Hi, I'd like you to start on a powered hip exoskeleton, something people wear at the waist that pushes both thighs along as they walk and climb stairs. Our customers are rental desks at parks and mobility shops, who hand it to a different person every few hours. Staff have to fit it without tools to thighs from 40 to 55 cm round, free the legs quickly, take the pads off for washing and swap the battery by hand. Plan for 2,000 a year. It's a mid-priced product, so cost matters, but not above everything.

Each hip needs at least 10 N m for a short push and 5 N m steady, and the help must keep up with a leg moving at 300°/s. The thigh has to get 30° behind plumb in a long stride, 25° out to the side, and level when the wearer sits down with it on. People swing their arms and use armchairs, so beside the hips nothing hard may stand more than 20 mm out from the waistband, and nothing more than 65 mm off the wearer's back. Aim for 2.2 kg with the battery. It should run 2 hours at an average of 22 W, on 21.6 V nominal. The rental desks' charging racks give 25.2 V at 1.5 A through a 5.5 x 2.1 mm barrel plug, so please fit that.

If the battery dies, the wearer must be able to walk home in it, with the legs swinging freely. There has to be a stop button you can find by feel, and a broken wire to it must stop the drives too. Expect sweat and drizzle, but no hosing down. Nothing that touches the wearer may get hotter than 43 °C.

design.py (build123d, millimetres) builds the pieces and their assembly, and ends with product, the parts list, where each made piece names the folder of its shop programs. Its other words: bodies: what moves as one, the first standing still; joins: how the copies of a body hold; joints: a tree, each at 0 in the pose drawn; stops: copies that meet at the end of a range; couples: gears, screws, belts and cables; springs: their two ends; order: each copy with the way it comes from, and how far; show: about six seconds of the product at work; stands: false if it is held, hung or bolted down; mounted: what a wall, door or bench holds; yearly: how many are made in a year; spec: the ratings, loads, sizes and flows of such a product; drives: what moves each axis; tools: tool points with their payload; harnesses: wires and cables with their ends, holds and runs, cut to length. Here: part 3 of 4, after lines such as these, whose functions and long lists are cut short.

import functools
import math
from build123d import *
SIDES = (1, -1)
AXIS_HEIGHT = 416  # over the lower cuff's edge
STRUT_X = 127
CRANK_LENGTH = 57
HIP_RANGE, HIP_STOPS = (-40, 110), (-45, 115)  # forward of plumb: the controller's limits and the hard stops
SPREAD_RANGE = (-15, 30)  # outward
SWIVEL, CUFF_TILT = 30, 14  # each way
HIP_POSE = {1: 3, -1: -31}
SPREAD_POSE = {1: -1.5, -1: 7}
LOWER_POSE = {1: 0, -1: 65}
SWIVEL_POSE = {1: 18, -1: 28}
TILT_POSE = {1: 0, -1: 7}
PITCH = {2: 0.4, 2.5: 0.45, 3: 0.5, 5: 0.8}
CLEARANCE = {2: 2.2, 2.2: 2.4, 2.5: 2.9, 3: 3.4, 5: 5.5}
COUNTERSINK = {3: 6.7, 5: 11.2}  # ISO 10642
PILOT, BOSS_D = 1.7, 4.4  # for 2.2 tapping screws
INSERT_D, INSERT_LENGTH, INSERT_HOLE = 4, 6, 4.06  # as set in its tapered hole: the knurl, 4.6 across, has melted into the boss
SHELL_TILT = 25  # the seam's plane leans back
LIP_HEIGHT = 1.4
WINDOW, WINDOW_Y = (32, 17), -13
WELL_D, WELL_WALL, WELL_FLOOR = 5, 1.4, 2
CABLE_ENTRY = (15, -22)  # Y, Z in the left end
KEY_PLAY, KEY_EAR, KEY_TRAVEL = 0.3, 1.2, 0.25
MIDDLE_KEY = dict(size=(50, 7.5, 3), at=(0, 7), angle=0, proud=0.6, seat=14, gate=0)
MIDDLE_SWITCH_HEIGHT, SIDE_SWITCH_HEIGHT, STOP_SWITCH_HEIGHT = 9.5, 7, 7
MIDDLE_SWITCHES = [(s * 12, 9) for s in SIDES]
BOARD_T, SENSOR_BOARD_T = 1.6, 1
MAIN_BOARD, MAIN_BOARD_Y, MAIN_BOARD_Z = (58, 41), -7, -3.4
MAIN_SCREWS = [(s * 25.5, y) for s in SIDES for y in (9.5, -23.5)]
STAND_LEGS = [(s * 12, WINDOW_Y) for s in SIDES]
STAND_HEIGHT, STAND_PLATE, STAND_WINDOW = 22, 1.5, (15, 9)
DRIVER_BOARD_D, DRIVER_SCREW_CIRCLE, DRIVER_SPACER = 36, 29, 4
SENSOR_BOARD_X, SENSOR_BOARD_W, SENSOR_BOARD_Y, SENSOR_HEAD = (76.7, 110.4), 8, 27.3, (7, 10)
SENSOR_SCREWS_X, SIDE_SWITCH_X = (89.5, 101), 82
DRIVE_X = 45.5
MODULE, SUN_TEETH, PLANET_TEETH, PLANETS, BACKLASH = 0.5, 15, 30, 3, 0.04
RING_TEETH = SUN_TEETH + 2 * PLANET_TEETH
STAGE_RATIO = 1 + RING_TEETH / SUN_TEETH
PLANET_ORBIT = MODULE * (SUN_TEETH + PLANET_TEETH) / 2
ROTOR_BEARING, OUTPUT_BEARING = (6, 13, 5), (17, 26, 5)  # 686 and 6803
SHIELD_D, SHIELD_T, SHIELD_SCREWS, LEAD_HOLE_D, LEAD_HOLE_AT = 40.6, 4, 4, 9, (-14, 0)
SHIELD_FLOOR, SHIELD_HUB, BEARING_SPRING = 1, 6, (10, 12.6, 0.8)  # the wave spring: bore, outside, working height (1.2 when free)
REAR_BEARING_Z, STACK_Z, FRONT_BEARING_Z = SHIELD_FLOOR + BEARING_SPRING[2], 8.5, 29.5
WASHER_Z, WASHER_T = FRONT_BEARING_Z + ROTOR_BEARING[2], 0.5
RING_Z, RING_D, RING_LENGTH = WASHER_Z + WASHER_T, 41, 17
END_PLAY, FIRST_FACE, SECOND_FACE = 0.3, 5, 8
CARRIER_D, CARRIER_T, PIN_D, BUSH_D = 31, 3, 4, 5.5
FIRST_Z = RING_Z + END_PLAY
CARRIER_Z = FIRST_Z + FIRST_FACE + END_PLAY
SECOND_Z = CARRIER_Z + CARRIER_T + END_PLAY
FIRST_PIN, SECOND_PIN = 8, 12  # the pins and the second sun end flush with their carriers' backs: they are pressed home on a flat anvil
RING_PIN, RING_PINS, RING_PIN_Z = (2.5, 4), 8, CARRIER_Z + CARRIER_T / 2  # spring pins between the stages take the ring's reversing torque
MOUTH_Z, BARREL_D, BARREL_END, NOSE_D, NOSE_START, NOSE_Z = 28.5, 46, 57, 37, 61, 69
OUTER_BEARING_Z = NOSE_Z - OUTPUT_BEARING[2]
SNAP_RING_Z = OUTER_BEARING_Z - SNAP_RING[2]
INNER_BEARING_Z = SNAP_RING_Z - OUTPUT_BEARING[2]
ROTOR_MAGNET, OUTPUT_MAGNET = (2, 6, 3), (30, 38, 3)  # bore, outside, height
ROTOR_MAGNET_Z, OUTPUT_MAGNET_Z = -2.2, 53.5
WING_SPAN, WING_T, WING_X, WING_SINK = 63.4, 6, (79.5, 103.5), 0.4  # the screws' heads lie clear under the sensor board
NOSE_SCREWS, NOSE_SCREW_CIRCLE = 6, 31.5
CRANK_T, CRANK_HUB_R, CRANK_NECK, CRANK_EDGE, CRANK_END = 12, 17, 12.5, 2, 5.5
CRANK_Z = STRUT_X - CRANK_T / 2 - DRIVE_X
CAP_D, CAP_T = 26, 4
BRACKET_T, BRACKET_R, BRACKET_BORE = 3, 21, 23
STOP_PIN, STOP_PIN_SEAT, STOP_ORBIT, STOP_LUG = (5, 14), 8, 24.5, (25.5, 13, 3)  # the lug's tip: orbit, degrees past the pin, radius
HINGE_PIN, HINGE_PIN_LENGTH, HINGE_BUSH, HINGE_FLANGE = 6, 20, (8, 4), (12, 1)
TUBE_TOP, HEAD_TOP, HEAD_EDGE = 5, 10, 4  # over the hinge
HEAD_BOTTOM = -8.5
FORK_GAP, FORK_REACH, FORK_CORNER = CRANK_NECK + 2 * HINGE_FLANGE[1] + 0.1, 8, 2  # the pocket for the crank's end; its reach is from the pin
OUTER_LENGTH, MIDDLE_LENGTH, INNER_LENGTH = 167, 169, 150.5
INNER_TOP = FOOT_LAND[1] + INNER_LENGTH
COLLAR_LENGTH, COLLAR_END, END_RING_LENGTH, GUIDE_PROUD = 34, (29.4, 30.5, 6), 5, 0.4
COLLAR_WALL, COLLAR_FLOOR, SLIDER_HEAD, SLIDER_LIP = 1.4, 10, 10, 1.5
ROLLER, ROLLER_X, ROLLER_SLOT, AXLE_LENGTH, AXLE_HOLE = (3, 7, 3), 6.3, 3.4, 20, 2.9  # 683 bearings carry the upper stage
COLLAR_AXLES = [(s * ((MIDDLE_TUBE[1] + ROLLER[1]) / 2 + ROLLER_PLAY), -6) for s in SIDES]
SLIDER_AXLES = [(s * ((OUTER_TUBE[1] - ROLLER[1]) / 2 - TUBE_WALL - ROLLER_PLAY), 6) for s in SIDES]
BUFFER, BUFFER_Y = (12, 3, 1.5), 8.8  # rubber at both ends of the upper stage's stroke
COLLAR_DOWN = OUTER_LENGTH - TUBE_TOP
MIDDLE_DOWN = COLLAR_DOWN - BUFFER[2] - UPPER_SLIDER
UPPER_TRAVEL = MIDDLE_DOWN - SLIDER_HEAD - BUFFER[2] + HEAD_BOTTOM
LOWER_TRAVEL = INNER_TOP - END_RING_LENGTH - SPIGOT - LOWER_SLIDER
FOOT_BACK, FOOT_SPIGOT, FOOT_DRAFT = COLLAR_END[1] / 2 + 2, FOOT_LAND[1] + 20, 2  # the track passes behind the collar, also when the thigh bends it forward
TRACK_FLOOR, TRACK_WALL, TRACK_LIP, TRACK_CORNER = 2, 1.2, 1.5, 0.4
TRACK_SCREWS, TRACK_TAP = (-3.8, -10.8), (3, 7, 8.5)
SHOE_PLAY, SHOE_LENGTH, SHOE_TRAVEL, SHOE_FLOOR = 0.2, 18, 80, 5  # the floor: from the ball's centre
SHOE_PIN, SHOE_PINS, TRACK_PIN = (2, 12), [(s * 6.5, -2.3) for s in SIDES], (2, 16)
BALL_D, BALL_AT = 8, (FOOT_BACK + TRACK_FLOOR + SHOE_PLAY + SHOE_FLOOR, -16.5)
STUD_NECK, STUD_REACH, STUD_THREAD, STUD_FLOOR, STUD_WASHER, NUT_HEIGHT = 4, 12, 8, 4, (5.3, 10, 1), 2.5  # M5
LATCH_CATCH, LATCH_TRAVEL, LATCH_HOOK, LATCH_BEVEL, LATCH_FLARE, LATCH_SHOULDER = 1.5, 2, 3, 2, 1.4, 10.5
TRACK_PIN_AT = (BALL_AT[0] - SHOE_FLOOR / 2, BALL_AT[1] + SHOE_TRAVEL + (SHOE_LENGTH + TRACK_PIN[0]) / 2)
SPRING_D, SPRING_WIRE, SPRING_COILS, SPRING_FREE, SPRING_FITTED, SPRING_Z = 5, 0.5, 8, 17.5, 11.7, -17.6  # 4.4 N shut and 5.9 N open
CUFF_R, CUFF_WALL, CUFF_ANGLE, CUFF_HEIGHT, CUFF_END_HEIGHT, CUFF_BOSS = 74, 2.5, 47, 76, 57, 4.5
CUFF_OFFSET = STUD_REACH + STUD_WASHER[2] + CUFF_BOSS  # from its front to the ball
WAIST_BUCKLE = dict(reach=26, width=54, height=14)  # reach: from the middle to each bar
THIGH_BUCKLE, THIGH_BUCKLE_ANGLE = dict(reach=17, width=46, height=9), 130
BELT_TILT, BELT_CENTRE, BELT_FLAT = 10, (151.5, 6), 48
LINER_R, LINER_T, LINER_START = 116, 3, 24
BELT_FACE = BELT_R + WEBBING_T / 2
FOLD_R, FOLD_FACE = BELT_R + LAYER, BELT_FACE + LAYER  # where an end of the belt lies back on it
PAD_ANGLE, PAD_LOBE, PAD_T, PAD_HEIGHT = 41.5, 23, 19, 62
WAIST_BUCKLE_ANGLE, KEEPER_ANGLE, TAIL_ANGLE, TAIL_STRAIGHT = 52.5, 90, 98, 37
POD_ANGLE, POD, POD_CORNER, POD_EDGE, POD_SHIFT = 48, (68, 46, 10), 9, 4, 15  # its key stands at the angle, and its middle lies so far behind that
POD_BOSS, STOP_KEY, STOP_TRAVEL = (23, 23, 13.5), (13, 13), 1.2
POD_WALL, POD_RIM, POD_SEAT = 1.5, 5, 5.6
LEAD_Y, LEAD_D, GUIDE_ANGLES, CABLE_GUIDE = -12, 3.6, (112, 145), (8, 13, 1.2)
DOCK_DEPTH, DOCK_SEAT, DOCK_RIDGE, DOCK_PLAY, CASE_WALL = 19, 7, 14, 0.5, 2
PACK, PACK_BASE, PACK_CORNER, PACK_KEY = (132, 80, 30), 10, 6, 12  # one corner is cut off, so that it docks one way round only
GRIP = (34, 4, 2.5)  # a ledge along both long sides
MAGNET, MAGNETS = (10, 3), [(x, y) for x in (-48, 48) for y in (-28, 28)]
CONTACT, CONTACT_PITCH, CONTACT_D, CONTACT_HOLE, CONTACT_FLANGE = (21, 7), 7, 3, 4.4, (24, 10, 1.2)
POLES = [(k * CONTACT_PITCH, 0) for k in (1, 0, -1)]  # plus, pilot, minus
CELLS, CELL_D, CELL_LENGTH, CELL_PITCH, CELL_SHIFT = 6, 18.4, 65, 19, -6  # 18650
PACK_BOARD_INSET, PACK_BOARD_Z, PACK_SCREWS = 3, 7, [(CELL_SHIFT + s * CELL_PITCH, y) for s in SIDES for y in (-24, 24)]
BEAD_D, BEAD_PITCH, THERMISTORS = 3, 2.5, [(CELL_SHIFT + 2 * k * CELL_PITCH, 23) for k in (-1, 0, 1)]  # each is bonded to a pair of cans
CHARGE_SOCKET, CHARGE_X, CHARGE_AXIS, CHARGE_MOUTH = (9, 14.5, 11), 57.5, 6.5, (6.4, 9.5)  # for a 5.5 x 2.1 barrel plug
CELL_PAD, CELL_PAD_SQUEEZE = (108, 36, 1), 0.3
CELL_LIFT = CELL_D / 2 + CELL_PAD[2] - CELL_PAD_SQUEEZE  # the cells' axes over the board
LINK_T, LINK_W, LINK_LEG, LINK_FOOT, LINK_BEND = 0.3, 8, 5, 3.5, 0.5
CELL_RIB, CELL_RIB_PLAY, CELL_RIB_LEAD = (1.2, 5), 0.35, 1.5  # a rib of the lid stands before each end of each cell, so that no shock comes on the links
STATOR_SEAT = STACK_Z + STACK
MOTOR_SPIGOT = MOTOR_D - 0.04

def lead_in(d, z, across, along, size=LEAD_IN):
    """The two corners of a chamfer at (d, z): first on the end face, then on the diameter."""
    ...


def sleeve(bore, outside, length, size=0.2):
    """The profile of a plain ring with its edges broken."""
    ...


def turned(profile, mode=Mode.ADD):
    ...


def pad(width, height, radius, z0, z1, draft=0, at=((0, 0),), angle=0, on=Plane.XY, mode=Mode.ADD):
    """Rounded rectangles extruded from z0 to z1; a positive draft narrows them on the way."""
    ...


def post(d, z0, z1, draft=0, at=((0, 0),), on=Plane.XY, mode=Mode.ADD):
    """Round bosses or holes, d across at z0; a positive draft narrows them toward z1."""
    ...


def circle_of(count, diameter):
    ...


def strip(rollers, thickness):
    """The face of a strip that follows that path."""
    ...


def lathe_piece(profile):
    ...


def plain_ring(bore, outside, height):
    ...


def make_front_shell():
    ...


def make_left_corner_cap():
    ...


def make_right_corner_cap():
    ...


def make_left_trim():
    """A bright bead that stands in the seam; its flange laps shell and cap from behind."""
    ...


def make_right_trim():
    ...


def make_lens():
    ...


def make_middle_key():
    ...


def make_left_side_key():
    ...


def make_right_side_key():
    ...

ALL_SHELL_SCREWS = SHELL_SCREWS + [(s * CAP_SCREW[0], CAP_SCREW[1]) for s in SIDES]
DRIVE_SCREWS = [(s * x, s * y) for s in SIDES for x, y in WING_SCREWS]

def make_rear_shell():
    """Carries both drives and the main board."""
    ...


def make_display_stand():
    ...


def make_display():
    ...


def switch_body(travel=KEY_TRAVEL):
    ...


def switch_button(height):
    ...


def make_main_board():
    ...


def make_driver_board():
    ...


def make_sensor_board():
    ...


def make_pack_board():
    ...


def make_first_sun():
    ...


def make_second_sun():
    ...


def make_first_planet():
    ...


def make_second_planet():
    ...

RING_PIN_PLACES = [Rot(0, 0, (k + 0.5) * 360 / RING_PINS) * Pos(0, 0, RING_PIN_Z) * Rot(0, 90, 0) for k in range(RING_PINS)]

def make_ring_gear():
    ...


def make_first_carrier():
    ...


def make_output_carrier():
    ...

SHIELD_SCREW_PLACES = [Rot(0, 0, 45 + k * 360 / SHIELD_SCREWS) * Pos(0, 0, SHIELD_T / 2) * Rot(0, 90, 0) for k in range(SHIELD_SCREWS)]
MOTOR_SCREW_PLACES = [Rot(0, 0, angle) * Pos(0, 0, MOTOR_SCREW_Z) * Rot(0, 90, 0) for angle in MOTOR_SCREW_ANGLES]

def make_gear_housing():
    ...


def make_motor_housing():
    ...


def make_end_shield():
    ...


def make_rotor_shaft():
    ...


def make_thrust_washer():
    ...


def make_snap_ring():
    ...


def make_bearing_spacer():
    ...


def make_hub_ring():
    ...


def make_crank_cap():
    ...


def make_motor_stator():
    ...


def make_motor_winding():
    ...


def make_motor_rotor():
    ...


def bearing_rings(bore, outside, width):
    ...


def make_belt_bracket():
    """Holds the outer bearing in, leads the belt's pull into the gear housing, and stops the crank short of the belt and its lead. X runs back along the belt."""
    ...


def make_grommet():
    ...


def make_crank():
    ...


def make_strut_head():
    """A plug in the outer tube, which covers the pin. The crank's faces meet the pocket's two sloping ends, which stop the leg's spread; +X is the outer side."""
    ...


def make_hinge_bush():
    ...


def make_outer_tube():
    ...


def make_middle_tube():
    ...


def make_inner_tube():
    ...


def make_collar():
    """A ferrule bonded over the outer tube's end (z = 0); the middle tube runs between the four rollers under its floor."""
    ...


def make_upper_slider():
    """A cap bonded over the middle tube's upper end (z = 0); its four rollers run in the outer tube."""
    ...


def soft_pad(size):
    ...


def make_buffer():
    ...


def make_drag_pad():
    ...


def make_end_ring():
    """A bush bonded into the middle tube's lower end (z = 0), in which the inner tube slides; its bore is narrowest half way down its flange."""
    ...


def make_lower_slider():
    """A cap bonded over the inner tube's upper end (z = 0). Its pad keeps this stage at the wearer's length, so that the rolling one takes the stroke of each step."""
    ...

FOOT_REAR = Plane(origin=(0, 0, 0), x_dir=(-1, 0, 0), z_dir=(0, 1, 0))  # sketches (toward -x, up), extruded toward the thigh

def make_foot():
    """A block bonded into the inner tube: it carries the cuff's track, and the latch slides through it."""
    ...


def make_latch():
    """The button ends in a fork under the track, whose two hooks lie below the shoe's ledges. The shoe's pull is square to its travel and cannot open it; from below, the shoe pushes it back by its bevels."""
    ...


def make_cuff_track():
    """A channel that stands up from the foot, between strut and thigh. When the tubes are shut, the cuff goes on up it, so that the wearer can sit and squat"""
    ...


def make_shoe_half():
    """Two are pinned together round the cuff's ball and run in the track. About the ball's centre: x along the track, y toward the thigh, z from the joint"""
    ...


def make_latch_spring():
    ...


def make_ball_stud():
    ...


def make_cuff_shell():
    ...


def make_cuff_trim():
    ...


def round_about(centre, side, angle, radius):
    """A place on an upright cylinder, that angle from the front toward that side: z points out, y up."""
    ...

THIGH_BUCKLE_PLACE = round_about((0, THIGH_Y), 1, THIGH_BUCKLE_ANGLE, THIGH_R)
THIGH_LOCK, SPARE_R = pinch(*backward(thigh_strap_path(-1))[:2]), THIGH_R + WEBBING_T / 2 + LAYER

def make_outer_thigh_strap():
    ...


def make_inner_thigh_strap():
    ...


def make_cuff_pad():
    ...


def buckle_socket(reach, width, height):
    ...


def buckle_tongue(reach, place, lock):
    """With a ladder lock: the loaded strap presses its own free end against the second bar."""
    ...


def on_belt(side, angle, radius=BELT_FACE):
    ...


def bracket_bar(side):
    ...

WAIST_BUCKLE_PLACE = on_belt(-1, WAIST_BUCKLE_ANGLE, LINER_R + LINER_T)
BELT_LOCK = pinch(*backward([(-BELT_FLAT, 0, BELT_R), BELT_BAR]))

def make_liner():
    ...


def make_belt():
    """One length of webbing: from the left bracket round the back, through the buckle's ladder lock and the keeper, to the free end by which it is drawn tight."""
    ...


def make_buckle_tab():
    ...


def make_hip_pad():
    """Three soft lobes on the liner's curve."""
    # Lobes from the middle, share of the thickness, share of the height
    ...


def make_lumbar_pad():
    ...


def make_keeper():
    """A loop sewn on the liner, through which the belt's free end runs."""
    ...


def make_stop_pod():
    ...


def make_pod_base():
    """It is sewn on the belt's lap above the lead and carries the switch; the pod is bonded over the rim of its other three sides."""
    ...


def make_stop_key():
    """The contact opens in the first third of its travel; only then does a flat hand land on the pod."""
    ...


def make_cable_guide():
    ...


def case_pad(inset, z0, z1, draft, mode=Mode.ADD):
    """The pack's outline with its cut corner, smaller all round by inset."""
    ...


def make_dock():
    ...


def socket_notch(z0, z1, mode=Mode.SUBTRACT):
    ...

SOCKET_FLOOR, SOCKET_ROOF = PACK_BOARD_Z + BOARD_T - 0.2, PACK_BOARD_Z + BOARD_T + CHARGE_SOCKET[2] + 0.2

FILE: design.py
def make_pack_base():
    with BuildPart() as room:
        case_pad(CASE_WALL, PACK_BASE + LIP_HEIGHT, CASE_WALL, 1)
        fillet(room.edges().group_by(Axis.Z)[0], CASE_WALL / 2)
    with BuildPart() as base:
        case_pad(0, PACK_BASE, 0, 1)
        fillet(base.edges().group_by(Axis.Z)[0], 1.5 * CASE_WALL)
        case_pad(CASE_WALL / 2 + 0.05, PACK_BASE, PACK_BASE + LIP_HEIGHT, 0)  # the welded tongue
        add(room.part, mode=Mode.SUBTRACT)
        post(MAGNET[0] + 3.5, MAGNET[1] + 1.5, 1, -1, MAGNETS)
        post(MAGNET[0] + 0.1, 0, MAGNET[1], at=MAGNETS, mode=Mode.SUBTRACT)
        post(BOSS_D, PACK_BOARD_Z, 1, -1, PACK_SCREWS)
        post(PILOT, PACK_BOARD_Z, 1.4, at=PACK_SCREWS, mode=Mode.SUBTRACT)
        post(CONTACT_HOLE, 0, CASE_WALL, at=[(x, LEAD_Y) for x, _ in POLES], mode=Mode.SUBTRACT)  # each pole lies at the bottom of its own well
        socket_notch(SOCKET_FLOOR, SOCKET_ROOF)
    return base.part


CELL_X = [CELL_SHIFT + (k - (CELLS - 1) / 2) * CELL_PITCH for k in range(CELLS)]
CELL_Z = PACK_BOARD_Z + BOARD_T + CELL_LIFT


def make_pack_lid():
    with BuildPart() as room:
        case_pad(CASE_WALL, PACK_BASE, PACK[2] - CASE_WALL, 1)
        fillet(room.edges().group_by(Axis.Z)[-1], 2)
    with BuildPart() as saddles:
        pad(PACK[0] - 3, 1.2, 0, CELL_Z + 4, PACK[2] - 1.5, -0.5, [(0, s * 20) for s in SIDES])
        pad(1, 18.5, 0, PACK_BASE + 2, PACK[2] - 1.5, -0.5, [(CHARGE_X - CHARGE_SOCKET[0] / 2 - 1.3, -29.25)])  # between the last cell and the socket
        post(CELL_D + 0.1, -CELL_LENGTH / 2, CELL_LENGTH / 2, at=[(x, CELL_Z) for x in CELL_X], on=Plane.XZ, mode=Mode.SUBTRACT)
    with BuildPart() as rib:
        pad(*CELL_RIB, 0, PACK_BASE + 2, PACK[2] - 1.5, -0.5, [(0, (CELL_LENGTH + CELL_RIB[1]) / 2 + LINK_T + CELL_RIB_PLAY)])
        chamfer(rib.edges().group_by(Axis.Z)[0].sort_by(Axis.Y)[0], CELL_RIB_LEAD)
    with BuildPart() as lid:
        case_pad(0, PACK_BASE, PACK[2], 1)
        fillet(lid.edges().group_by(Axis.Z)[-1], 4)
        pad(GRIP[0], PACK[1] + 2 * GRIP[1], 3, PACK_BASE, PACK_BASE + GRIP[2], 1)
        add(room.part, mode=Mode.SUBTRACT)
        case_pad(CASE_WALL / 2, PACK_BASE, PACK_BASE + LIP_HEIGHT, 0, Mode.SUBTRACT)
        add(saddles.part)
        add([Pos(x, 0) * Rot(0, 0, turn) * rib.part for x in CELL_X for turn in (0, 180)])
        socket_notch(SOCKET_ROOF, SOCKET_FLOOR)
    return lid.part


LINK_PATH = [(LINK_T / 2, CELL_LIFT, 0), (LINK_T + LINK_BEND, LINK_T + LINK_BEND, LINK_BEND + LINK_T / 2), (LINK_FOOT, LINK_T / 2, 0)]


def cell_tab(length):
    """A strip welded on the cells' ends (x = 0), with a leg whose foot is soldered on the board (y = 0)."""
    with BuildPart() as tab:
        extrude(strip(LINK_PATH, LINK_T), LINK_LEG / 2, both=True)
        pad(LINK_W, length, 0, 0, LINK_T, at=[(CELL_LIFT, 0)], on=Plane.YZ)
    return tab.part


def make_cell_link():
    return cell_tab(CELL_PITCH + LINK_W)


def make_end_tab():
    return cell_tab(LINK_W)


def make_cell_pad():
    return soft_pad(CELL_PAD)


def make_cell():
    return lathe_piece([(0, 0), *lead_in(CELL_D, 0, -1, 1, 0.4), *lead_in(CELL_D, CELL_LENGTH - 1.2, -1, -1, 0.4)[::-1], (6.6, CELL_LENGTH - 1.2), (6.6, CELL_LENGTH), (0, CELL_LENGTH)])


def contact_block(z0, z1, flanged=False):
    with BuildPart() as block:
        pad(*CONTACT, 1, z0, z1)
        if flanged:
            pad(*CONTACT_FLANGE[:2], 1, z1 - CONTACT_FLANGE[2], z1)
        post(CONTACT_D, CASE_WALL, z1, at=POLES, mode=Mode.SUBTRACT)
    return block.part


def make_thermistor():
    height = CELL_LIFT - math.sqrt((CELL_D + BEAD_D) ** 2 - CELL_PITCH ** 2) / 2
    with BuildPart() as sensor:
        post(BEAD_D, -3, 3, at=[(0, height)], on=Plane.XZ)
        post(1.6, 0, height, at=[(0, s * BEAD_PITCH / 2) for s in SIDES])  # sleeved leads
    return sensor.part


def make_charge_socket():
    (width, length, height), (bore, depth) = CHARGE_SOCKET, CHARGE_MOUTH
    with BuildPart() as socket:
        pad(width, length, 0, 0, height, at=[(0, length / 2)])
        post(bore, 0, -depth, at=[(0, CHARGE_AXIS)], on=Plane.XZ, mode=Mode.SUBTRACT)
        post(2, -1.5, -depth, at=[(0, CHARGE_AXIS)], on=Plane.XZ)
    return socket.part


# ---------------------------------------------------------------- Fasteners
def pan_screw(d, length, head, height, point=0.3):
    with BuildPart() as screw:
        turned([(0, -length), (max(d - 2 * point, 0.4), -length), (d, point - length), (d, 0), (head, 0), (head, 0.4 * height), (0.6 * head, height), (0, height)])
        for angle in (0, 90):
            pad(0.5 * head, 0.5, 0, 0.4 * height, height, angle=angle, mode=Mode.SUBTRACT)
    return screw.part


def socket_screw(profile, key):
    top = max(z for _, z in profile)
    with BuildPart() as screw:
        turned(profile)
        with BuildSketch(Plane.XY.offset(top)):
            RegularPolygon(key / 2, 6, major_radius=False)
        extrude(amount=-0.6 * key, mode=Mode.SUBTRACT)
    return screw.part


def countersunk_screw(d, length, key):
    return socket_screw([(0, -length), *lead_in(d, -length, -1, 1), (d, (d - COUNTERSINK[d]) / 2), (COUNTERSINK[d], 0), (0, 0)], key)


def button_screw(d, length, head, height, key):
    return socket_screw([(0, -length), *lead_in(d, -length, -1, 1), (d, 0), (head, 0), (head, 0.2 * height), (0.8 * head, 0.7 * height), (0.45 * head, height), (0, height)], key)


def dowel(d, length):
    return lathe_piece([(0, 0), *lead_in(d, 0, -1, 1, d / 15), *lead_in(d, length, -1, -1, d / 15)[::-1], (0, length)])


def spring_pin(d, length):
    """ISO 8752, as it sits in its hole."""
    with BuildPart() as pin:
        turned(sleeve(0.6 * d, d, length, 0.15))
        pad(0.12 * d, d, 0, 0, length, at=[(0, d / 2)], mode=Mode.SUBTRACT)
    return pin.part


def make_stud_nut():
    with BuildPart() as nut:
        with BuildSketch():
            RegularPolygon(4, 6, major_radius=False)
            Circle(2.5, mode=Mode.SUBTRACT)
        extrude(amount=NUT_HEIGHT)
    return nut.part


# ---------------------------------------------------------------- Places
FLIP = Rot(180, 0, 0)
AXIS = Pos(0, 0, AXIS_HEIGHT)
SHELL = AXIS * Rot(90 - SHELL_TILT, 0, 0)
MAIN_TOP = SHELL * Pos(0, 0, MAIN_BOARD_Z + BOARD_T)
BELT = AXIS * Rot(BELT_TILT, 0, 0) * Pos(0, *BELT_CENTRE)
STOP_POD = BELT * on_belt(1, POD_ANGLE, FOLD_FACE)
KEEPER_PLACE = BELT * on_belt(-1, KEEPER_ANGLE, LINER_R + LINER_T)
BACK = BELT * round_about((0, 0), 1, 180, BELT_FACE)
BATTERY = BACK * Pos(0, 0, DOCK_SEAT)
PACK_BOARD_BACK = BATTERY * Pos(0, 0, PACK_BOARD_Z + BOARD_T)
CABLE_GUIDES = [BELT * on_belt(1, angle) * Pos(0, LEAD_Y) for angle in GUIDE_ANGLES]


def half(side):
    """The housing's frame, turned so that X points to that side."""
    return SHELL * Rot(0, 0, 90 - 90 * side)


def drive(side, z=0):
    return half(side) * Plane.YZ.offset(DRIVE_X + z).location


def output_angle(side):
    return side * (SHELL_TILT - HIP_POSE[side] - 90)


def stage(side, before, z=0):
    """The output's frame (0), or that of the shaft so many stages before it."""
    return drive(side, z) * Rot(0, 0, output_angle(side) * STAGE_RATIO ** before)


def planets(side, before, z):
    angles = [output_angle(side) * STAGE_RATIO ** before + k * 360 / PLANETS for k in range(PLANETS)]
    return [drive(side, z) * Rot(0, 0, a) * Pos(PLANET_ORBIT, 0) * Rot(0, 0, (180 - a * RING_TEETH) / PLANET_TEETH) for a in angles]


def sensor_board(side):
    return SHELL * Pos(side * SIDE_SWITCH_X, SENSOR_BOARD_Y, WING_T / 2) * Rot(0, 0, 90 - 90 * side)


def bracket(side):
    return AXIS * Rot(BELT_TILT, 0, 0) * Plane.YZ.offset(bracket_bar(side)[0] - BRACKET_T / 2).location


def strut(side, down=0):
    return AXIS * Rot(-HIP_POSE[side], 0, 0) * Pos(side * STRUT_X, 0, -CRANK_LENGTH) * Rot(0, -side * SPREAD_POSE[side], 0) * Pos(0, 0, -down)


def middle_stage(side, down=0):
    return strut(side, MIDDLE_DOWN + down)


def axles(side):
    """The collar's two and then the upper slider's; z runs across the strut."""
    return [carrier * Pos(0, *spot) * Rot(0, 90, 0) for carrier, spots in ((strut(side, COLLAR_DOWN), COLLAR_AXLES), (middle_stage(side), SLIDER_AXLES)) for spot in spots]


def roller_places(side):
    return [axle * Pos(0, 0, s * ROLLER_X - ROLLER[2] / 2) for axle in axles(side) for s in SIDES]


def foot(side):
    return middle_stage(side, MIDDLE_LENGTH + END_RING_LENGTH + LOWER_POSE[side])


def ball(side):
    return foot(side) * Pos(0, *BALL_AT)


def cuff(side, out=0):
    return ball(side) * Rot(TILT_POSE[side], 0, side * SWIVEL_POSE[side]) * Rot(90, 0, 0) * Pos(0, 0, out - CUFF_OFFSET)


def thigh(side):
    """The cuff's plan; on the right the straps lie upside down."""
    return cuff(side) * Rot(0, 0, 90 - 90 * side) * Rot(-90, 0, 0)


def tab_place(x, end):
    return PACK_BOARD_BACK * Plane(origin=(x, end * CELL_LENGTH / 2, 0), x_dir=(0, end, 0), z_dir=(end, 0, 0)).location


def each(piece, places):
    return [place * piece for place in places]


def both(piece, place):
    """Copies for the left and then the right; place gives a side's location, or a list of them."""
    return [spot * piece for side in SIDES for found in [place(side)] for spot in (found if isinstance(found, list) else [found])]


if __name__ == "__main__":
    rotor_inner, rotor_outer = bearing_rings(*ROTOR_BEARING)
    output_inner, output_outer = bearing_rings(*OUTPUT_BEARING)
    roller_inner, roller_outer = bearing_rings(*ROLLER)
    driver_screws = circle_of(3, DRIVER_SCREW_CIRCLE)
    assembly = Compound(children=[
        SHELL * make_rear_shell(),  # Rear shell-1
        SHELL * make_front_shell(),  # Front shell-1
        SHELL * make_left_corner_cap(),  # Left corner cap-1
        SHELL * make_right_corner_cap(),  # Right corner cap-1
        SHELL * make_left_trim(),  # Left trim-1
        SHELL * make_right_trim(),  # Right trim-1
        SHELL * make_lens(),  # Lens-1
        SHELL * make_middle_key(),  # Middle key-1
        SHELL * make_left_side_key(),  # Left side key-1
        SHELL * make_right_side_key(),  # Right side key-1
        *each(pan_screw(2.2, 8, 4.2, 1.8, 1.7), [SHELL * Pos(x, y, -WELL_FLOOR) * FLIP for x, y in ALL_SHELL_SCREWS]),  # Shell screw
        *each(plain_ring(3, INSERT_D, -INSERT_LENGTH), [SHELL * Pos(x, y, -WING_T / 2) for x, y in DRIVE_SCREWS]),  # Insert
        *each(countersunk_screw(3, 12, 2), [SHELL * Pos(x, y, WING_T / 2 - WING_SINK) for x, y in DRIVE_SCREWS]),  # Drive screw
        SHELL * Pos(0, 0, MAIN_BOARD_Z) * make_main_board(),  # Main board-1

        *each(pan_screw(2.2, 6.5, 4.2, 1.8, 1.7), [MAIN_TOP * Pos(x, y) for x, y in MAIN_SCREWS] + [MAIN_TOP * Pos(x, y, -BOARD_T) * FLIP for x, y in STAND_LEGS]
              + [PACK_BOARD_BACK * Pos(x, y) for x, y in PACK_SCREWS]),  # Board screw
        *each(switch_body(), [MAIN_TOP * Pos(x, y) for x, y in MIDDLE_SWITCHES]),  # Middle switch
        *each(switch_button(MIDDLE_SWITCH_HEIGHT), [MAIN_TOP * Pos(x, y) for x, y in MIDDLE_SWITCHES]),  # Middle switch button
        MAIN_TOP * make_display_stand(),  # Display stand-1
        MAIN_TOP * Pos(0, WINDOW_Y, STAND_HEIGHT) * make_display(),  # Display-1
        *both(make_sensor_board(), sensor_board),  # Sensor board
        *both(switch_body(), lambda s: sensor_board(s) * Pos(0, 0, SENSOR_BOARD_T)),  # Side switch
        *both(switch_button(SIDE_SWITCH_HEIGHT), lambda s: sensor_board(s) * Pos(0, 0, SENSOR_BOARD_T)),  # Side switch button
        *both(pan_screw(2, 6, 4, 1.6), lambda s: [sensor_board(s) * Pos(x - SIDE_SWITCH_X, 0, SENSOR_BOARD_T) for x in SENSOR_SCREWS_X]),  # Sensor screw
        *both(make_gear_housing(), drive),  # Gear housing
        *both(make_motor_housing(), drive),  # Motor housing
        *both(make_end_shield(), drive),  # End shield
        *both(pan_screw(2, 5, 4, 1.6), lambda s: [drive(s) * place * Pos(0, 0, MOTOR_SPIGOT / 2) for place in SHIELD_SCREW_PLACES]),  # Shield screw
        *both(button_screw(2.5, 6, 4.7, 1.4, 1.5), lambda s: [drive(s) * place * Pos(0, 0, BARREL_D / 2) for place in MOTOR_SCREW_PLACES]),  # Motor screw
        *both(lathe_piece(sleeve(LEAD_HOLE_D - 1.6, LEAD_HOLE_D + 0.4, SHIELD_T)), lambda s: drive(s) * Pos(*LEAD_HOLE_AT)),  # Lead bush
        *both(make_motor_stator(), lambda s: drive(s, STACK_Z)),  # Motor stator
        *both(make_motor_winding(), lambda s: [drive(s, STACK_Z) * FLIP, drive(s, STATOR_SEAT)]),  # Motor winding
        *both(make_motor_rotor(), lambda s: drive(s, STACK_Z)),  # Motor rotor
        *both(make_rotor_shaft(), lambda s: stage(s, 2)),  # Rotor shaft
        *both(rotor_inner, lambda s: [drive(s, REAR_BEARING_Z), drive(s, FRONT_BEARING_Z)]),  # Rotor bearing inner ring
        *both(rotor_outer, lambda s: [drive(s, REAR_BEARING_Z), drive(s, FRONT_BEARING_Z)]),  # Rotor bearing outer ring
        *both(plain_ring(*BEARING_SPRING), lambda s: drive(s, SHIELD_FLOOR)),  # Bearing spring
        *both(plain_ring(*ROTOR_MAGNET), lambda s: drive(s, ROTOR_MAGNET_Z)),  # Rotor magnet
        *both(plain_ring(CLEARANCE[2], 4, DRIVER_SPACER), lambda s: [drive(s, -DRIVER_SPACER) * Pos(x, y) for x, y in driver_screws]),  # Board spacer
        *both(make_driver_board(), lambda s: drive(s, -DRIVER_SPACER) * FLIP),  # Driver board
        *both(pan_screw(2, 8, 4, 1.6), lambda s: [drive(s, -DRIVER_SPACER - BOARD_T) * Pos(x, y) * FLIP for x, y in driver_screws]),  # Driver screw
        *both(make_thrust_washer(), lambda s: drive(s, WASHER_Z)),  # Thrust washer
        *both(make_ring_gear(), lambda s: drive(s, RING_Z) * Rot(0, 0, 180)),  # Ring gear
        *both(spring_pin(*RING_PIN), lambda s: [drive(s) * place * Pos(0, 0, BARREL_D / 2 - RING_PIN[1]) for place in RING_PIN_PLACES]),  # Ring pin
        *both(make_first_sun(), lambda s: stage(s, 2, FIRST_Z)),  # First sun
        *both(make_first_planet(), lambda s: planets(s, 1, FIRST_Z)),  # First planet
        *both(plain_ring(PIN_D + 0.04, BUSH_D, 4), lambda s: planets(s, 1, FIRST_Z + 0.5)),  # First bush
        *both(dowel(PIN_D, FIRST_PIN), lambda s: planets(s, 1, CARRIER_Z + CARRIER_T - FIRST_PIN)),  # First pin
        *both(make_first_carrier(), lambda s: stage(s, 1, CARRIER_Z)),  # First carrier
        *both(make_second_sun(), lambda s: stage(s, 1, CARRIER_Z)),  # Second sun
        *both(make_second_planet(), lambda s: planets(s, 0, SECOND_Z)),  # Second planet
        *both(plain_ring(PIN_D + 0.04, BUSH_D, SECOND_FACE), lambda s: planets(s, 0, SECOND_Z)),  # Second bush
        *both(dowel(PIN_D, SECOND_PIN), lambda s: planets(s, 0, SECOND_Z + END_PLAY)),  # Second pin
        *both(make_output_carrier(), lambda s: stage(s, 0)),  # Output carrier
        *both(plain_ring(*OUTPUT_MAGNET), lambda s: drive(s, OUTPUT_MAGNET_Z)),  # Output magnet
        *both(output_inner, lambda s: [drive(s, INNER_BEARING_Z), drive(s, OUTER_BEARING_Z)]),  # Output bearing inner ring
        *both(output_outer, lambda s: [drive(s, INNER_BEARING_Z), drive(s, OUTER_BEARING_Z)]),  # Output bearing outer ring
        *both(make_snap_ring(), lambda s: drive(s, SNAP_RING_Z)),  # Snap ring
        *both(make_bearing_spacer(), lambda s: drive(s, SNAP_RING_Z)),  # Bearing spacer
        *both(make_belt_bracket(), bracket),  # Belt bracket
        *both(button_screw(2.5, 8, 4.7, 1.4, 1.5), lambda s: [drive(s, NOSE_Z + BRACKET_T) * Pos(x, y) for x, y in circle_of(NOSE_SCREWS, NOSE_SCREW_CIRCLE)]),  # Bracket screw
        drive(1, NOSE_Z) * Pos(*CABLE_ENTRY) * make_grommet(),  # Grommet-1
        *both(make_hub_ring(), lambda s: drive(s, NOSE_Z)),  # Hub ring
        *both(make_crank(), lambda s: stage(s, 0, CRANK_Z)),  # Crank
        *both(dowel(*STOP_PIN), lambda s: stage(s, 0, CRANK_Z + STOP_PIN_SEAT - STOP_PIN[1]) * Pos(0, -STOP_ORBIT)),  # Stop pin
        *both(make_crank_cap(), lambda s: drive(s, CRANK_Z + CRANK_T - CAP_T)),  # Crank cap
        *both(countersunk_screw(5, 12, 3), lambda s: drive(s, CRANK_Z + CRANK_T)),  # Crank screw
        *both(make_strut_head(), lambda s: strut(s) * Rot(0, 0, 90 - 90 * s)),  # Strut head
        *both(make_hinge_bush(), lambda s: [strut(s) * Rot(a, 0, 0) * Pos(0, 0, FORK_GAP / 2 - HINGE_FLANGE[1]) for a in (90, -90)]),  # Hinge bush
        *both(dowel(HINGE_PIN, HINGE_PIN_LENGTH), lambda s: strut(s) * Rot(90, 0, 0) * Pos(0, 0, -HINGE_PIN_LENGTH / 2)),  # Hinge pin
        *both(make_outer_tube(), lambda s: strut(s, -TUBE_TOP)),  # Outer tube
        *both(make_collar(), lambda s: strut(s, COLLAR_DOWN)),  # Collar
        *both(make_buffer(), lambda s: [strut(s, down) * Pos(0, t * BUFFER_Y) for down in (BUFFER[2] - HEAD_BOTTOM, COLLAR_DOWN) for t in SIDES]),  # Buffer
        *both(make_upper_slider(), middle_stage),  # Upper slider
        *both(dowel(ROLLER[0], AXLE_LENGTH), lambda s: [axle * Pos(0, 0, -AXLE_LENGTH / 2) for axle in axles(s)]),  # Roller axle
        *both(roller_inner, roller_places),  # Roller inner ring
        *both(roller_outer, roller_places),  # Roller outer ring
        *both(make_middle_tube(), middle_stage),  # Middle tube
        *both(make_end_ring(), lambda s: middle_stage(s, MIDDLE_LENGTH)),  # End ring
        *both(make_lower_slider(), lambda s: foot(s) * Pos(0, 0, INNER_TOP)),  # Lower slider
        *both(make_drag_pad(), lambda s: foot(s) * Pos(0, 0, INNER_TOP + SLIDER_LIP)),  # Drag pad
        *both(make_inner_tube(), lambda s: foot(s) * Pos(0, 0, INNER_TOP)),  # Inner tube
        *both(make_foot(), foot),  # Foot
        *both(make_latch(), foot),  # Latch
        *both(make_latch_spring(), lambda s: foot(s) * Pos(0, FOOT_BACK, SPRING_Z) * Rot(90, 0, 0)),  # Latch spring
        *both(make_cuff_track(), foot),  # Cuff track
        *both(countersunk_screw(3, 8, 2), lambda s: [foot(s) * FOOT_REAR.location * Pos(0, z, FOOT_BACK + TRACK_FLOOR) for z in TRACK_SCREWS]),  # Track screw
        *both(spring_pin(*TRACK_PIN), lambda s: foot(s) * Pos(-TRACK_PIN[1] / 2, *TRACK_PIN_AT) * Rot(0, 90, 0)),  # Track pin
        *both(make_shoe_half(), lambda s: [ball(s) * Rot(0, t * 90, 0) for t in SIDES]),  # Shoe half
        *both(spring_pin(*SHOE_PIN), lambda s: [ball(s) * Rot(0, 90, 0) * Pos(*spot, -SHOE_PIN[1] / 2) for spot in SHOE_PINS]),  # Shoe pin
        *both(make_ball_stud(), lambda s: cuff(s, CUFF_OFFSET)),  # Ball stud
        *both(plain_ring(*STUD_WASHER), lambda s: cuff(s, CUFF_BOSS)),  # Stud washer
        *both(make_stud_nut(), lambda s: cuff(s, CUFF_BOSS - STUD_FLOOR - NUT_HEIGHT)),  # Stud nut
        *both(make_cuff_shell(), cuff),  # Cuff shell
        *both(make_cuff_pad(), thigh),  # Cuff pad
        *both(make_cuff_trim(), lambda s: [cuff(s), cuff(s) * Rot(0, 0, 180)]),  # Cuff trim
        *both(make_outer_thigh_strap(), thigh),  # Outer thigh strap
        *both(make_inner_thigh_strap(), thigh),  # Inner thigh strap
        *both(buckle_socket(**THIGH_BUCKLE), lambda s: thigh(s) * THIGH_BUCKLE_PLACE),  # Thigh buckle
        *both(buckle_tongue(THIGH_BUCKLE["reach"], THIGH_BUCKLE_PLACE, THIGH_LOCK), lambda s: thigh(s) * THIGH_BUCKLE_PLACE),  # Thigh buckle tongue
        BELT * make_belt(),  # Belt-1
        BELT * make_liner(),  # Liner-1
        BELT * make_buckle_tab(),  # Buckle tab-1
        BELT * WAIST_BUCKLE_PLACE * Rot(0, 0, 180) * buckle_socket(**WAIST_BUCKLE),  # Waist buckle-1
        BELT * WAIST_BUCKLE_PLACE * Rot(0, 0, 180) * buckle_tongue(WAIST_BUCKLE["reach"], WAIST_BUCKLE_PLACE * Rot(0, 0, 180), BELT_LOCK),  # Waist buckle tongue-1
        *both(make_hip_pad(), lambda s: BELT * on_belt(s, PAD_ANGLE, LINER_R)),  # Hip pad
        BELT * Pos(0, LINER_R) * Rot(90, 0, 0) * make_lumbar_pad(),  # Lumbar pad-1
        KEEPER_PLACE * make_keeper(),  # Keeper-1
        STOP_POD * make_stop_pod(),  # Stop pod-1
        STOP_POD * make_stop_key(),  # Stop key-1
        STOP_POD * make_pod_base(),  # Pod base-1
        STOP_POD * Pos(0, 0, POD_SEAT) * switch_body(STOP_TRAVEL),  # Stop switch-1
        STOP_POD * Pos(0, 0, POD_SEAT) * switch_button(STOP_SWITCH_HEIGHT),  # Stop switch button-1
        *each(make_cable_guide(), CABLE_GUIDES),  # Cable guide
        BACK * make_dock(),  # Dock-1
        BACK * Pos(0, LEAD_Y) * contact_block(0.5, DOCK_SEAT, flanged=True),  # Dock contacts-1
        *each(dowel(CONTACT_D, DOCK_SEAT), [BACK * Pos(x, LEAD_Y, CASE_WALL) for x, _ in POLES]),  # Dock pole
        *each(lathe_piece([(0, 0), (MAGNET[0], 0), MAGNET, (0, MAGNET[1])]), [BATTERY * Pos(x, y, z) for z in (-MAGNET[1], 0) for x, y in MAGNETS]),  # Magnet
        BATTERY * make_pack_base(),  # Pack base-1
        BATTERY * make_pack_lid(),  # Pack lid-1
        PACK_BOARD_BACK * Rot(0, 180, 0) * make_pack_board(),  # Pack board-1
        BATTERY * Pos(0, LEAD_Y) * contact_block(CASE_WALL, PACK_BOARD_Z),  # Pack contacts-1
        *each(dowel(CONTACT_D, PACK_BOARD_Z - CASE_WALL), [BATTERY * Pos(x, LEAD_Y, CASE_WALL) for x, _ in POLES]),  # Pack pole
        PACK_BOARD_BACK * Pos(CHARGE_X, 1 - PACK[1] / 2) * make_charge_socket(),  # Charge socket-1
        *each(make_thermistor(), [PACK_BOARD_BACK * Pos(*spot) for spot in THERMISTORS]),  # Thermistor
        PACK_BOARD_BACK * make_cell_pad(),  # Cell pad-1
        *each(make_cell(), [BATTERY * Pos(x, 0, CELL_Z) * Rot(90 if k % 2 else -90, 0, 0) * Pos(0, 0, -CELL_LENGTH / 2) for k, x in enumerate(CELL_X)]),  # Cell
        *each(make_cell_link(), [tab_place(x + CELL_PITCH / 2, (-1) ** k) for k, x in enumerate(CELL_X[:-1])]),  # Cell link
        *each(make_end_tab(), [tab_place(x, -1) for x in (CELL_X[0], CELL_X[-1])]),  # End tab
    ])


# ---------------------------------------------------------------- Product
def at(place, x=0, y=0, z=0):
    return [round(v, 4) for v in (place * Pos(x, y, z)).position]


def way(place, x=0, y=0, z=0):
    return [round(v, 6) for v in (place * Pos(x, y, z)).position - place.position]


def made(material, finish, *names):
    return {name: {"folder": name.lower().replace(" ", "_"), "material": material, "finish": finish} for name in names}


def bought(unit, material, finish, grams, **more):
    return {"bought": unit, "material": material, "finish": finish, "grams": grams, **more}


def numbered(name, first, last):
    return [f"{name}-{k}" for k in range(first, last + 1)]


def put(copies, direction, travel, **more):
    return {"put": [copies] if isinstance(copies, str) else copies, "from": direction, "travel": travel, **more}


def threaded(copy):
    return {"put": [copy], "in_place": "threaded"}


BLACK, GRAPHITE, CHAMPAGNE, ANODISED, CLOTH = "#1c1c1e plastic", "#45433f paint", "#c9b48c paint", "#262628 anodised aluminium", "#19191b fabric"
MOTOR = "frameless torque motor 40 x 16, bore 17, 24 V, 0.2 N m at 2.8 A, 0.56 N m peak"
SPRING_PINS, TARGETS = "flanged spring-pin battery connector, potted on leads, 3 poles, 30 V 10 A", "contact block for spring pins, 3 poles, 30 V 10 A"
MIDDLE_SWITCH, SIDE_SWITCH = "sealed long-stem click switch, 6 square, 9.5 high, 2.6 N, 32 V 50 mA", "sealed click switch, 6 square, 7 high, 3.5 N, 32 V 50 mA"
STOP_SWITCH = "sealed push switch on leads, normally closed, 6 square, 7 high, 5 N, opens at 0.4 of 1.2 mm travel, 12 V 50 mA"
WAIST_CLASP, THIGH_CLASP = "magnetic waist buckle with ladder lock for 38 mm webbing", "flat magnetic buckle with ladder lock for 38 mm webbing"
pieces = {
    **made("PC-ABS", GRAPHITE, "Front shell"),
    **made("ABS", GRAPHITE, "Left side key", "Right side key"),
    **made("PC-ABS", BLACK, "Rear shell", "Left corner cap", "Right corner cap", "Display stand", "Stop key"),
    **made("PA6", BLACK, "Stop pod", "Pod base", "Dock"),
    **made("PC-ABS V0", BLACK, "Pack base", "Pack lid"),
    **made("ABS", CHAMPAGNE, "Left trim", "Right trim", "Cuff trim", "Middle key"),
    **made("PC", "clear", "Lens"),
    **made("FR4", "green", "Main board", "Driver board", "Sensor board", "Pack board"),
    **made("aluminium A380", "aluminium", "Gear housing"),
    **made("aluminium A380", "black paint", "Foot"),
    **made("aluminium 6061-T6", "aluminium", "Motor housing", "End shield", "Bearing spacer"),
    **made("aluminium 6061-T6", ANODISED, "Belt bracket", "Crank cap"),
    **made("aluminium 6061-T6", "#c9a660 anodised aluminium", "Hub ring"),
    **made("aluminium 7075-T6", ANODISED, "Crank", "Strut head"),
    **made("aluminium 6063-T6", ANODISED, "Outer tube", "Middle tube", "Inner tube", "Cuff track"),
    **made("alloy steel 42CrMo4", "steel", "Rotor shaft", "Ring gear"),
    **made("alloy steel 42CrMo4", "blackened steel", "Output carrier"),
    **made("case-hardening steel 16MnCr5", "steel", "First sun", "Second sun", "First planet", "Second planet"),
    **made("steel C45", "steel", "First carrier"),
    **made("spring steel", "steel", "Thrust washer"),
    **made("stainless steel 304", "stainless steel", "Latch spring"),
    **made("PA6", "#303030 plastic", "End ring", "Lower slider", "Cuff shell", "Cable guide"),
    **made("PA6-GF30", "#303030 plastic", "Collar", "Upper slider"),
    **made("PA6-GF30", "#f08a1c plastic", "Latch"),
    **made("acetal (POM)", BLACK, "Shoe half"),
    **made("fabric", CLOTH, "Belt", "Buckle tab", "Outer thigh strap", "Inner thigh strap", "Liner"),
    **made("foam", "#3a3a38 foam", "Hip pad", "Lumbar pad", "Cuff pad", "Cell pad", "Drag pad"),  # the pads that touch the wearer are faced with mesh
    **made("rubber", "black rubber", "Buffer"),
    **made("TPU", "#d9701e plastic", "Keeper"),
    **made("steel DC01", "steel", "Cell link", "End tab"),  # nickel-plated strip
    "Motor stator": bought(MOTOR, "silicon steel, wound with copper", "steel", 71),
    "Motor winding": bought(MOTOR, "copper, potted", "copper", 14),
    "Motor rotor": bought(MOTOR, "steel ring with neodymium magnets", "nickel", 37),
    "Rotor bearing inner ring": {"bought": "BEARING 686"},
    "Rotor bearing outer ring": {"bought": "BEARING 686"},
    "Output bearing inner ring": {"bought": "BEARING 6803"},
    "Output bearing outer ring": {"bought": "BEARING 6803"},
    "Roller inner ring": {"bought": "BEARING 683"},
    "Roller outer ring": {"bought": "BEARING 683"},
    "Roller axle": {"bought": "ISO2338 3x20", "finish": "blackened steel"},
    "Snap ring": bought("snap ring for bores SB 26", "spring steel", "blackened steel", 0.9, flexible=True),
    "Rotor magnet": bought("ring magnet 6 x 2 x 3, magnetised across, neodymium", "neodymium", "nickel", 0.6),
    "Output magnet": bought("ring magnet 38 x 30 x 3, magnetised across, neodymium", "neodymium", "nickel", 9.6),
    "First bush": bought("wrapped composite bush 4 x 5.5 x 4", "steel, bronze and PTFE", "bronze", 0.3),
    "Second bush": bought("wrapped composite bush 4 x 5.5 x 8", "steel, bronze and PTFE", "bronze", 0.7),
    "Hinge bush": bought("wrapped PTFE-lined collar bush 6 x 8 x 4, collar 12 x 1", "steel, bronze and PTFE", "tin-plated steel", 1.1),
    "Bearing spring": bought("wave spring washer for a 13 mm bearing, 12.6 x 10 x 0.2, 15 N", "spring steel", "steel", 0.07, flexible=True),
    "Ring pin": bought("slotted spring pin ISO 8752 2.5 x 4, heavy duty, 4.38 kN", "spring steel", "blackened steel", 0.09, flexible=True),
    "First pin": bought("hardened dowel pin ISO 8734 4 x 8", "hardened steel", "ground steel", 0.8),
    "Second pin": bought("hardened dowel pin ISO 8734 4 x 12", "hardened steel", "ground steel", 1.2),
    "Stop pin": bought("hardened dowel pin ISO 8734 5 x 14", "hardened steel", "blackened steel", 2.1),
    "Hinge pin": {"bought": "ISO2338 6x20"},
    "Track pin": bought("slotted spring pin ISO 8752 2 x 16, heavy duty, 2.82 kN", "spring steel", "blackened steel", 0.24, flexible=True),
    "Shoe pin": bought("slotted spring pin ISO 8752 2 x 12, heavy duty, 2.82 kN", "spring steel", "blackened steel", 0.18, flexible=True),
    "Ball stud": bought("ball stud, ball 8, M5 x 8", "stainless steel", "stainless steel", 4,
                        threads=[{"male": True, "d": 5, "pitch": PITCH[5], "from": [0, 0, -STUD_REACH], "to": [0, 0, -STUD_REACH - STUD_THREAD]}]),
    "Stud washer": {"bought": "ISO7089 M5"},
    "Stud nut": {"bought": "ISO4035 M5"},
    "Waist buckle": bought(WAIST_CLASP, "acetal", BLACK, 32),
    "Waist buckle tongue": bought(WAIST_CLASP, "acetal", BLACK, 7),
    "Thigh buckle": bought(THIGH_CLASP, "acetal", BLACK, 11),
    "Thigh buckle tongue": bought(THIGH_CLASP, "acetal", BLACK, 4),
    "Display": bought("TFT display module 1.14 inch, 240 x 135, SPI, 3.3 V 0.1 W", "glass", "#b4b8ff plastic", 4),
    "Middle switch": bought(MIDDLE_SWITCH, "nylon", BLACK, 0.2),
    "Middle switch button": bought(MIDDLE_SWITCH, "nylon", BLACK, 0.1),
    "Side switch": bought(SIDE_SWITCH, "nylon", BLACK, 0.2),
    "Side switch button": bought(SIDE_SWITCH, "nylon", BLACK, 0.1),
    "Stop switch": bought(STOP_SWITCH, "nylon", BLACK, 0.3),
    "Stop switch button": bought(STOP_SWITCH, "nylon", BLACK, 0.05),
    "Dock contacts": bought(SPRING_PINS, "nylon", BLACK, 1.2),
    "Dock pole": bought(SPRING_PINS, "gold-plated brass", "brass", 0.3),
    "Pack contacts": bought(TARGETS, "nylon", BLACK, 0.7),
    "Pack pole": bought(TARGETS, "gold-plated brass", "brass", 0.4),
    "Charge socket": bought("DC barrel socket 5.5 x 2.1, 30 V 3 A", "nylon", BLACK, 1.6),
    "Thermistor": bought("NTC thermistor 10k, epoxy-coated, on leads", "epoxy", BLACK, 0.1),
    "Grommet": bought("slit rubber grommet for an 11 mm hole, 11 x 3.6, 3 mm panel", "rubber", "black rubber", 0.7),
    "Lead bush": bought("cable bushing for a 9 mm hole, 9.4 x 7.4 x 4", "silicone rubber", "black rubber", 0.1),
    "Board spacer": bought("spacer sleeve 4 x 2.2 x 4", "brass", "brass", 0.3),
    "Cell": bought("lithium-ion cell 18650, 3.6 V 2.5 Ah, 20 A, in a steel can", "steel DC01", "#2f8f5b plastic", 45),  # the material is the can's
    "Magnet": {"bought": "MAGNET 10x3"},
    "Insert": {"bought": "INSERT M3x6"},
    "Shell screw": {"bought": "TAPPING 2.2x8", "finish": "blackened steel"},
    "Board screw": {"bought": "TAPPING 2.2x6.5"},
    "Drive screw": {"bought": "ISO10642 M3x12"},
    "Track screw": {"bought": "ISO10642 M3x8"},
    "Sensor screw": {"bought": "ISO7045 M2x6"},
    "Shield screw": {"bought": "ISO7045 M2x5"},
    "Driver screw": {"bought": "ISO7045 M2x8"},
    "Motor screw": {"bought": "ISO7380 M2.5x6"},
    "Bracket screw": {"bought": "ISO7380 M2.5x8", "finish": "blackened steel"},
    "Crank screw": {"bought": "ISO10642 M5x12", "finish": "blackened steel"},
}

bodies, joins, joints, stops, couples, springs, drives, tools = {"frame": []}, [], [], [], [], [], [], []
NAME = {1: "left", -1: "right"}


def of(side, piece, count=None):
    """That side's copy of a piece, or its list of count copies."""
    index = SIDES.index(side)
    return f"{piece}-{index + 1}" if count is None else numbered(piece, index * count + 1, (index + 1) * count)


def add_joint(name, kind, on, copies, place, axis, **more):
    """A joint, and the body of the same name that it moves."""
    bodies[name] = copies
    joints.append({"name": name, "type": kind, "on": on, "moves": name, "at": at(place), "axis": way(place, *axis), **more})


def add_stops(*pairs):
    """What meets at the two ends of the last joint's range."""
    stops.extend({"joint": joints[-1]["name"], "at": end, "between": pair} for end, pair in zip(joints[-1]["range"], pairs))


def add_key(name, key, buttons, switch, place, travel=KEY_TRAVEL):
    add_joint(name, "slide", "frame", [key, *buttons], place, (0, 0, -1), range=[0, travel], holds_by=[buttons[0], switch])
    stops.append({"joint": name, "at": travel, "between": [buttons[0], switch]})  # the upper stop is inside the switch
    joins.extend([key, button, "press"] for button in buttons)


def add_drive(side):
    name, one = NAME[side], functools.partial(of, side)
    hip, carrier, rotor = f"{name} hip", f"{name} first carrier", f"{name} rotor"
    add_joint(hip, "hinge", "frame", [*map(one, ("Output carrier", "Output magnet", "Bearing spacer", "Hub ring", "Crank", "Crank cap", "Crank screw", "Stop pin", "Hinge pin")),
                                      *one("Second pin", PLANETS), *one("Output bearing inner ring", 2)],
              drive(side, NOSE_Z), (0, 0, -side), range=[end - HIP_POSE[side] for end in HIP_RANGE])
    add_joint(carrier, "hinge", "frame", [one("First carrier"), one("Second sun"), *one("First pin", PLANETS)], drive(side, CARRIER_Z), (0, 0, -side))
    add_joint(rotor, "hinge", "frame", [*map(one, ("Rotor shaft", "Motor rotor", "Rotor magnet", "First sun")), *one("Rotor bearing inner ring", 2)], drive(side, STACK_Z), (0, 0, -side))
    for which, before, z, on, holder, sun in (("Second", 0, SECOND_Z, hip, "Output carrier", carrier), ("First", 1, FIRST_Z, carrier, "First carrier", rotor)):
        wheels, bushes, pins = (one(f"{which} {piece}", PLANETS) for piece in ("planet", "bush", "pin"))
        for k, place in enumerate(planets(side, before, z)):
            planet = f"{name} {which.lower()} planet {k + 1}"
            add_joint(planet, "hinge", on, [wheels[k], bushes[k]], place, (0, 0, -side))
            couples.append({"follows": planet, "drive": on, "ratio": -RING_TEETH / PLANET_TEETH, "between": [wheels[k], one("Ring gear")], "planet": True})
            joins.extend([[bushes[k], wheels[k], "press"], [pins[k], one(holder), "press"]])
        couples.append({"follows": sun, "drive": on, "ratio": STAGE_RATIO, "between": [one(f"{which} sun"), wheels[0]], "planet": True})
    joins.extend([one(a), one(b), how] for a, b, how in (
        ("Motor stator", "Motor housing", "glue"), ("Motor rotor", "Rotor shaft", "glue"), ("Rotor magnet", "Rotor shaft", "glue"), ("First sun", "Rotor shaft", "glue"),
        ("Second sun", "First carrier", "glue"), ("Output magnet", "Output carrier", "glue"), ("Hinge pin", "Crank", "press"), ("Stop pin", "Crank", "press"),
        ("Side switch", "Sensor board", "solder"), ("Lead bush", "End shield", "press")))
    joins.extend([inner, one(shaft), "press"] for bearing, shaft in (("Rotor", "Rotor shaft"), ("Output", "Output carrier")) for inner in one(f"{bearing} bearing inner ring", 2))
    joins.extend([outer, one("Gear housing"), "press"] for outer in one("Output bearing outer ring", 2))
    joins.extend([pin, one(piece), "press"] for pin in one("Ring pin", RING_PINS) for piece in ("Gear housing", "Ring gear"))
    # The motor's 0.2 N m through 36:1 at 90%. The controller limits the peak (5.2 A) and the range; the speed is that under the rated torque
    drives.append({"joint": hip, "by": [one("Motor stator"), one("Motor rotor")], "rated": 6.4, "peak": 12, "speed": 460, "brake": False})


def add_leg(side):
    """The free joints: the wearer's thigh moves and holds them. The rolling stage takes the stride; for a high step, sitting and squatting the cuff's shoe runs on up its track."""
    name, one = NAME[side], functools.partial(of, side)
    spread, upper, lower, shoe = f"{name} spread", f"{name} upper slide", f"{name} lower slide", f"{name} cuff slide"
    pins, inner_rings, buffers, halves = one("Roller axle", 4), one("Roller inner ring", 8), one("Buffer", 4), one("Shoe half", 2)
    add_joint(spread, "hinge", f"{name} hip", [*map(one, ("Strut head", "Outer tube", "Collar")), *one("Hinge bush", 2), *buffers, *pins[:2], *inner_rings[:4]], strut(side), (0, -side, 0),
              range=[end - SPREAD_POSE[side] for end in SPREAD_RANGE], holds_by="load")
    add_stops(*2 * [[one("Strut head"), one("Crank")]])
    add_joint(upper, "slide", spread, [*map(one, ("Middle tube", "Upper slider", "End ring")), *pins[2:], *inner_rings[4:]], middle_stage(side), (0, 0, -1),
              range=[-UPPER_TRAVEL, 0], holds_by="load")
    add_stops([one("Upper slider"), buffers[0]], [one("Upper slider"), buffers[2]])
    for k, (wheel, place) in enumerate(zip(one("Roller outer ring", 8), roller_places(side))):
        add_joint(f"{name} roller {k + 1}", "hinge", spread if k < 4 else upper, [wheel], place, (0, 0, 1))
        joins.append([inner_rings[k], pins[k // 2], "press"])
    add_joint(lower, "slide", upper, [*map(one, ("Inner tube", "Lower slider", "Drag pad", "Foot", "Cuff track", "Track pin", "Latch spring")), *one("Track screw", 2)], foot(side), (0, 0, -1),
              range=[-LOWER_POSE[side], LOWER_TRAVEL - LOWER_POSE[side]], holds_by=[one("Drag pad"), one("Middle tube")])
    add_stops([one("Foot"), one("End ring")], [one("Lower slider"), one("End ring")])
    add_joint(f"{name} latch", "slide", lower, [one("Latch")], foot(side) * Pos(0, 0, SPRING_Z), (0, 1, 0), range=[0, LATCH_TRAVEL])
    add_stops([one("Latch"), halves[0]], [one("Latch"), one("Cuff track")])
    add_joint(shoe, "slide", lower, [*halves, *one("Shoe pin", 2)], ball(side), (0, 0, -1), range=[-SHOE_TRAVEL, 0], holds_by="load")
    add_stops([halves[0], one("Track pin")], [halves[0], one("Latch")])
    add_joint(f"{name} cuff", "ball", shoe, [*map(one, ("Cuff shell", "Ball stud", "Stud washer", "Stud nut", "Cuff pad", "Outer thigh strap", "Inner thigh strap", "Thigh buckle",
                                                        "Thigh buckle tongue")), *one("Cuff trim", 2)], ball(side), (0, 0, side), holds_by="load",
              range={"tilt": [-CUFF_TILT, CUFF_TILT], "lean": [TILT_POSE[side] - CUFF_TILT, TILT_POSE[side] + CUFF_TILT], "turn": [-SWIVEL - SWIVEL_POSE[side], SWIVEL - SWIVEL_POSE[side]]})
    springs.append({"copy": one("Latch spring"), "from": [lower, at(foot(side), 0, FOOT_BACK, SPRING_Z)], "to": [f"{name} latch", at(foot(side), 0, FOOT_BACK - SPRING_FITTED, SPRING_Z)]})
    joins.extend([one(a), one(b), how] for a, b, how in (
        ("Strut head", "Outer tube", "glue"), ("Collar", "Outer tube", "glue"), ("Upper slider", "Middle tube", "glue"), ("End ring", "Middle tube", "glue"),
        ("Lower slider", "Inner tube", "glue"), ("Foot", "Inner tube", "glue"), ("Track pin", "Cuff track", "press"), ("Cuff pad", "Cuff shell", "glue"),
        ("Drag pad", "Lower slider", "glue"), ("Outer thigh strap", "Thigh buckle", "sew")))
    joins.extend([copy, one(holder), how] for copies, holder, how in (
        (one("Hinge bush", 2), "Strut head", "press"), (pins[:2], "Collar", "press"), (pins[2:], "Upper slider", "press"),
        (buffers[:2], "Strut head", "glue"), (buffers[2:], "Collar", "glue"), (one("Cuff trim", 2), "Cuff shell", "glue")) for copy in copies)
    joins.extend([pin, copy, "press"] for pin in one("Shoe pin", 2) for copy in halves)
    tools.append({"on": one("Cuff shell"), "at": at(cuff(side)), "payload_kg": 1})


for wearer_side in SIDES:
    add_drive(wearer_side)
    add_leg(wearer_side)
    add_key(f"{NAME[wearer_side]} key", f"{NAME[wearer_side].title()} side key-1", [of(wearer_side, "Side switch button")], of(wearer_side, "Side switch"), sensor_board(wearer_side))
add_key("middle key", "Middle key-1", numbered("Middle switch button", 1, 2), "Middle switch-1", MAIN_TOP * Pos(*MIDDLE_KEY["at"]))

add_key("stop key", "Stop key-1", ["Stop switch button-1"], "Stop switch-1", STOP_POD, STOP_TRAVEL)

# Machine screws and ball studs are set with thread locker, which is not listed
# Where webbing has no join to its bar, it ends in an eye sewn round it, or runs through the buckle's ladder lock
joins += [[insert, "Rear shell-1", "press"] for insert in numbered("Insert", 1, len(DRIVE_SCREWS))]  # pressed in hot
joins += [[f"{name} trim-1", panel, "glue"] for name in ("Left", "Right") for panel in ("Front shell-1", f"{name} corner cap-1")]
joins += [["Lens-1", "Front shell-1", "glue"], ["Display-1", "Display stand-1", "glue"], ["Stop switch-1", "Pod base-1", "glue"], ["Stop pod-1", "Pod base-1", "glue"]]
joins += [[switch, "Main board-1", "solder"] for switch in numbered("Middle switch", 1, 2)]
joins += [["Belt-1", other, "sew"] for other in ("Liner-1", "Dock-1", "Pod base-1", *numbered("Cable guide", 1, len(GUIDE_ANGLES)))] + [["Keeper-1", "Liner-1", "sew"]]
joins += [[cushion, "Liner-1", "glue"] for cushion in ("Hip pad-1", "Hip pad-2", "Lumbar pad-1")]  # by hook and loop, to come off for washing
joins += [join for k in range(1, 5) for join in ([f"Magnet-{k}", "Dock-1", "glue"], [f"Magnet-{k + 4}", "Pack base-1", "glue"], [f"Magnet-{k + 4}", f"Magnet-{k}", "magnet"])]
joins += [["Dock contacts-1", "Dock-1", "glue"], ["Pack contacts-1", "Pack board-1", "solder"], ["Cell pad-1", "Pack board-1", "glue"]]
joins += [[part, "Pack board-1", "solder"] for part in ("Charge socket-1", *numbered("Thermistor", 1, len(THERMISTORS)))]
joins += [["Pack lid-1", "Pack base-1", "weld"]]  # by ultrasound; the ridge that melts is left off
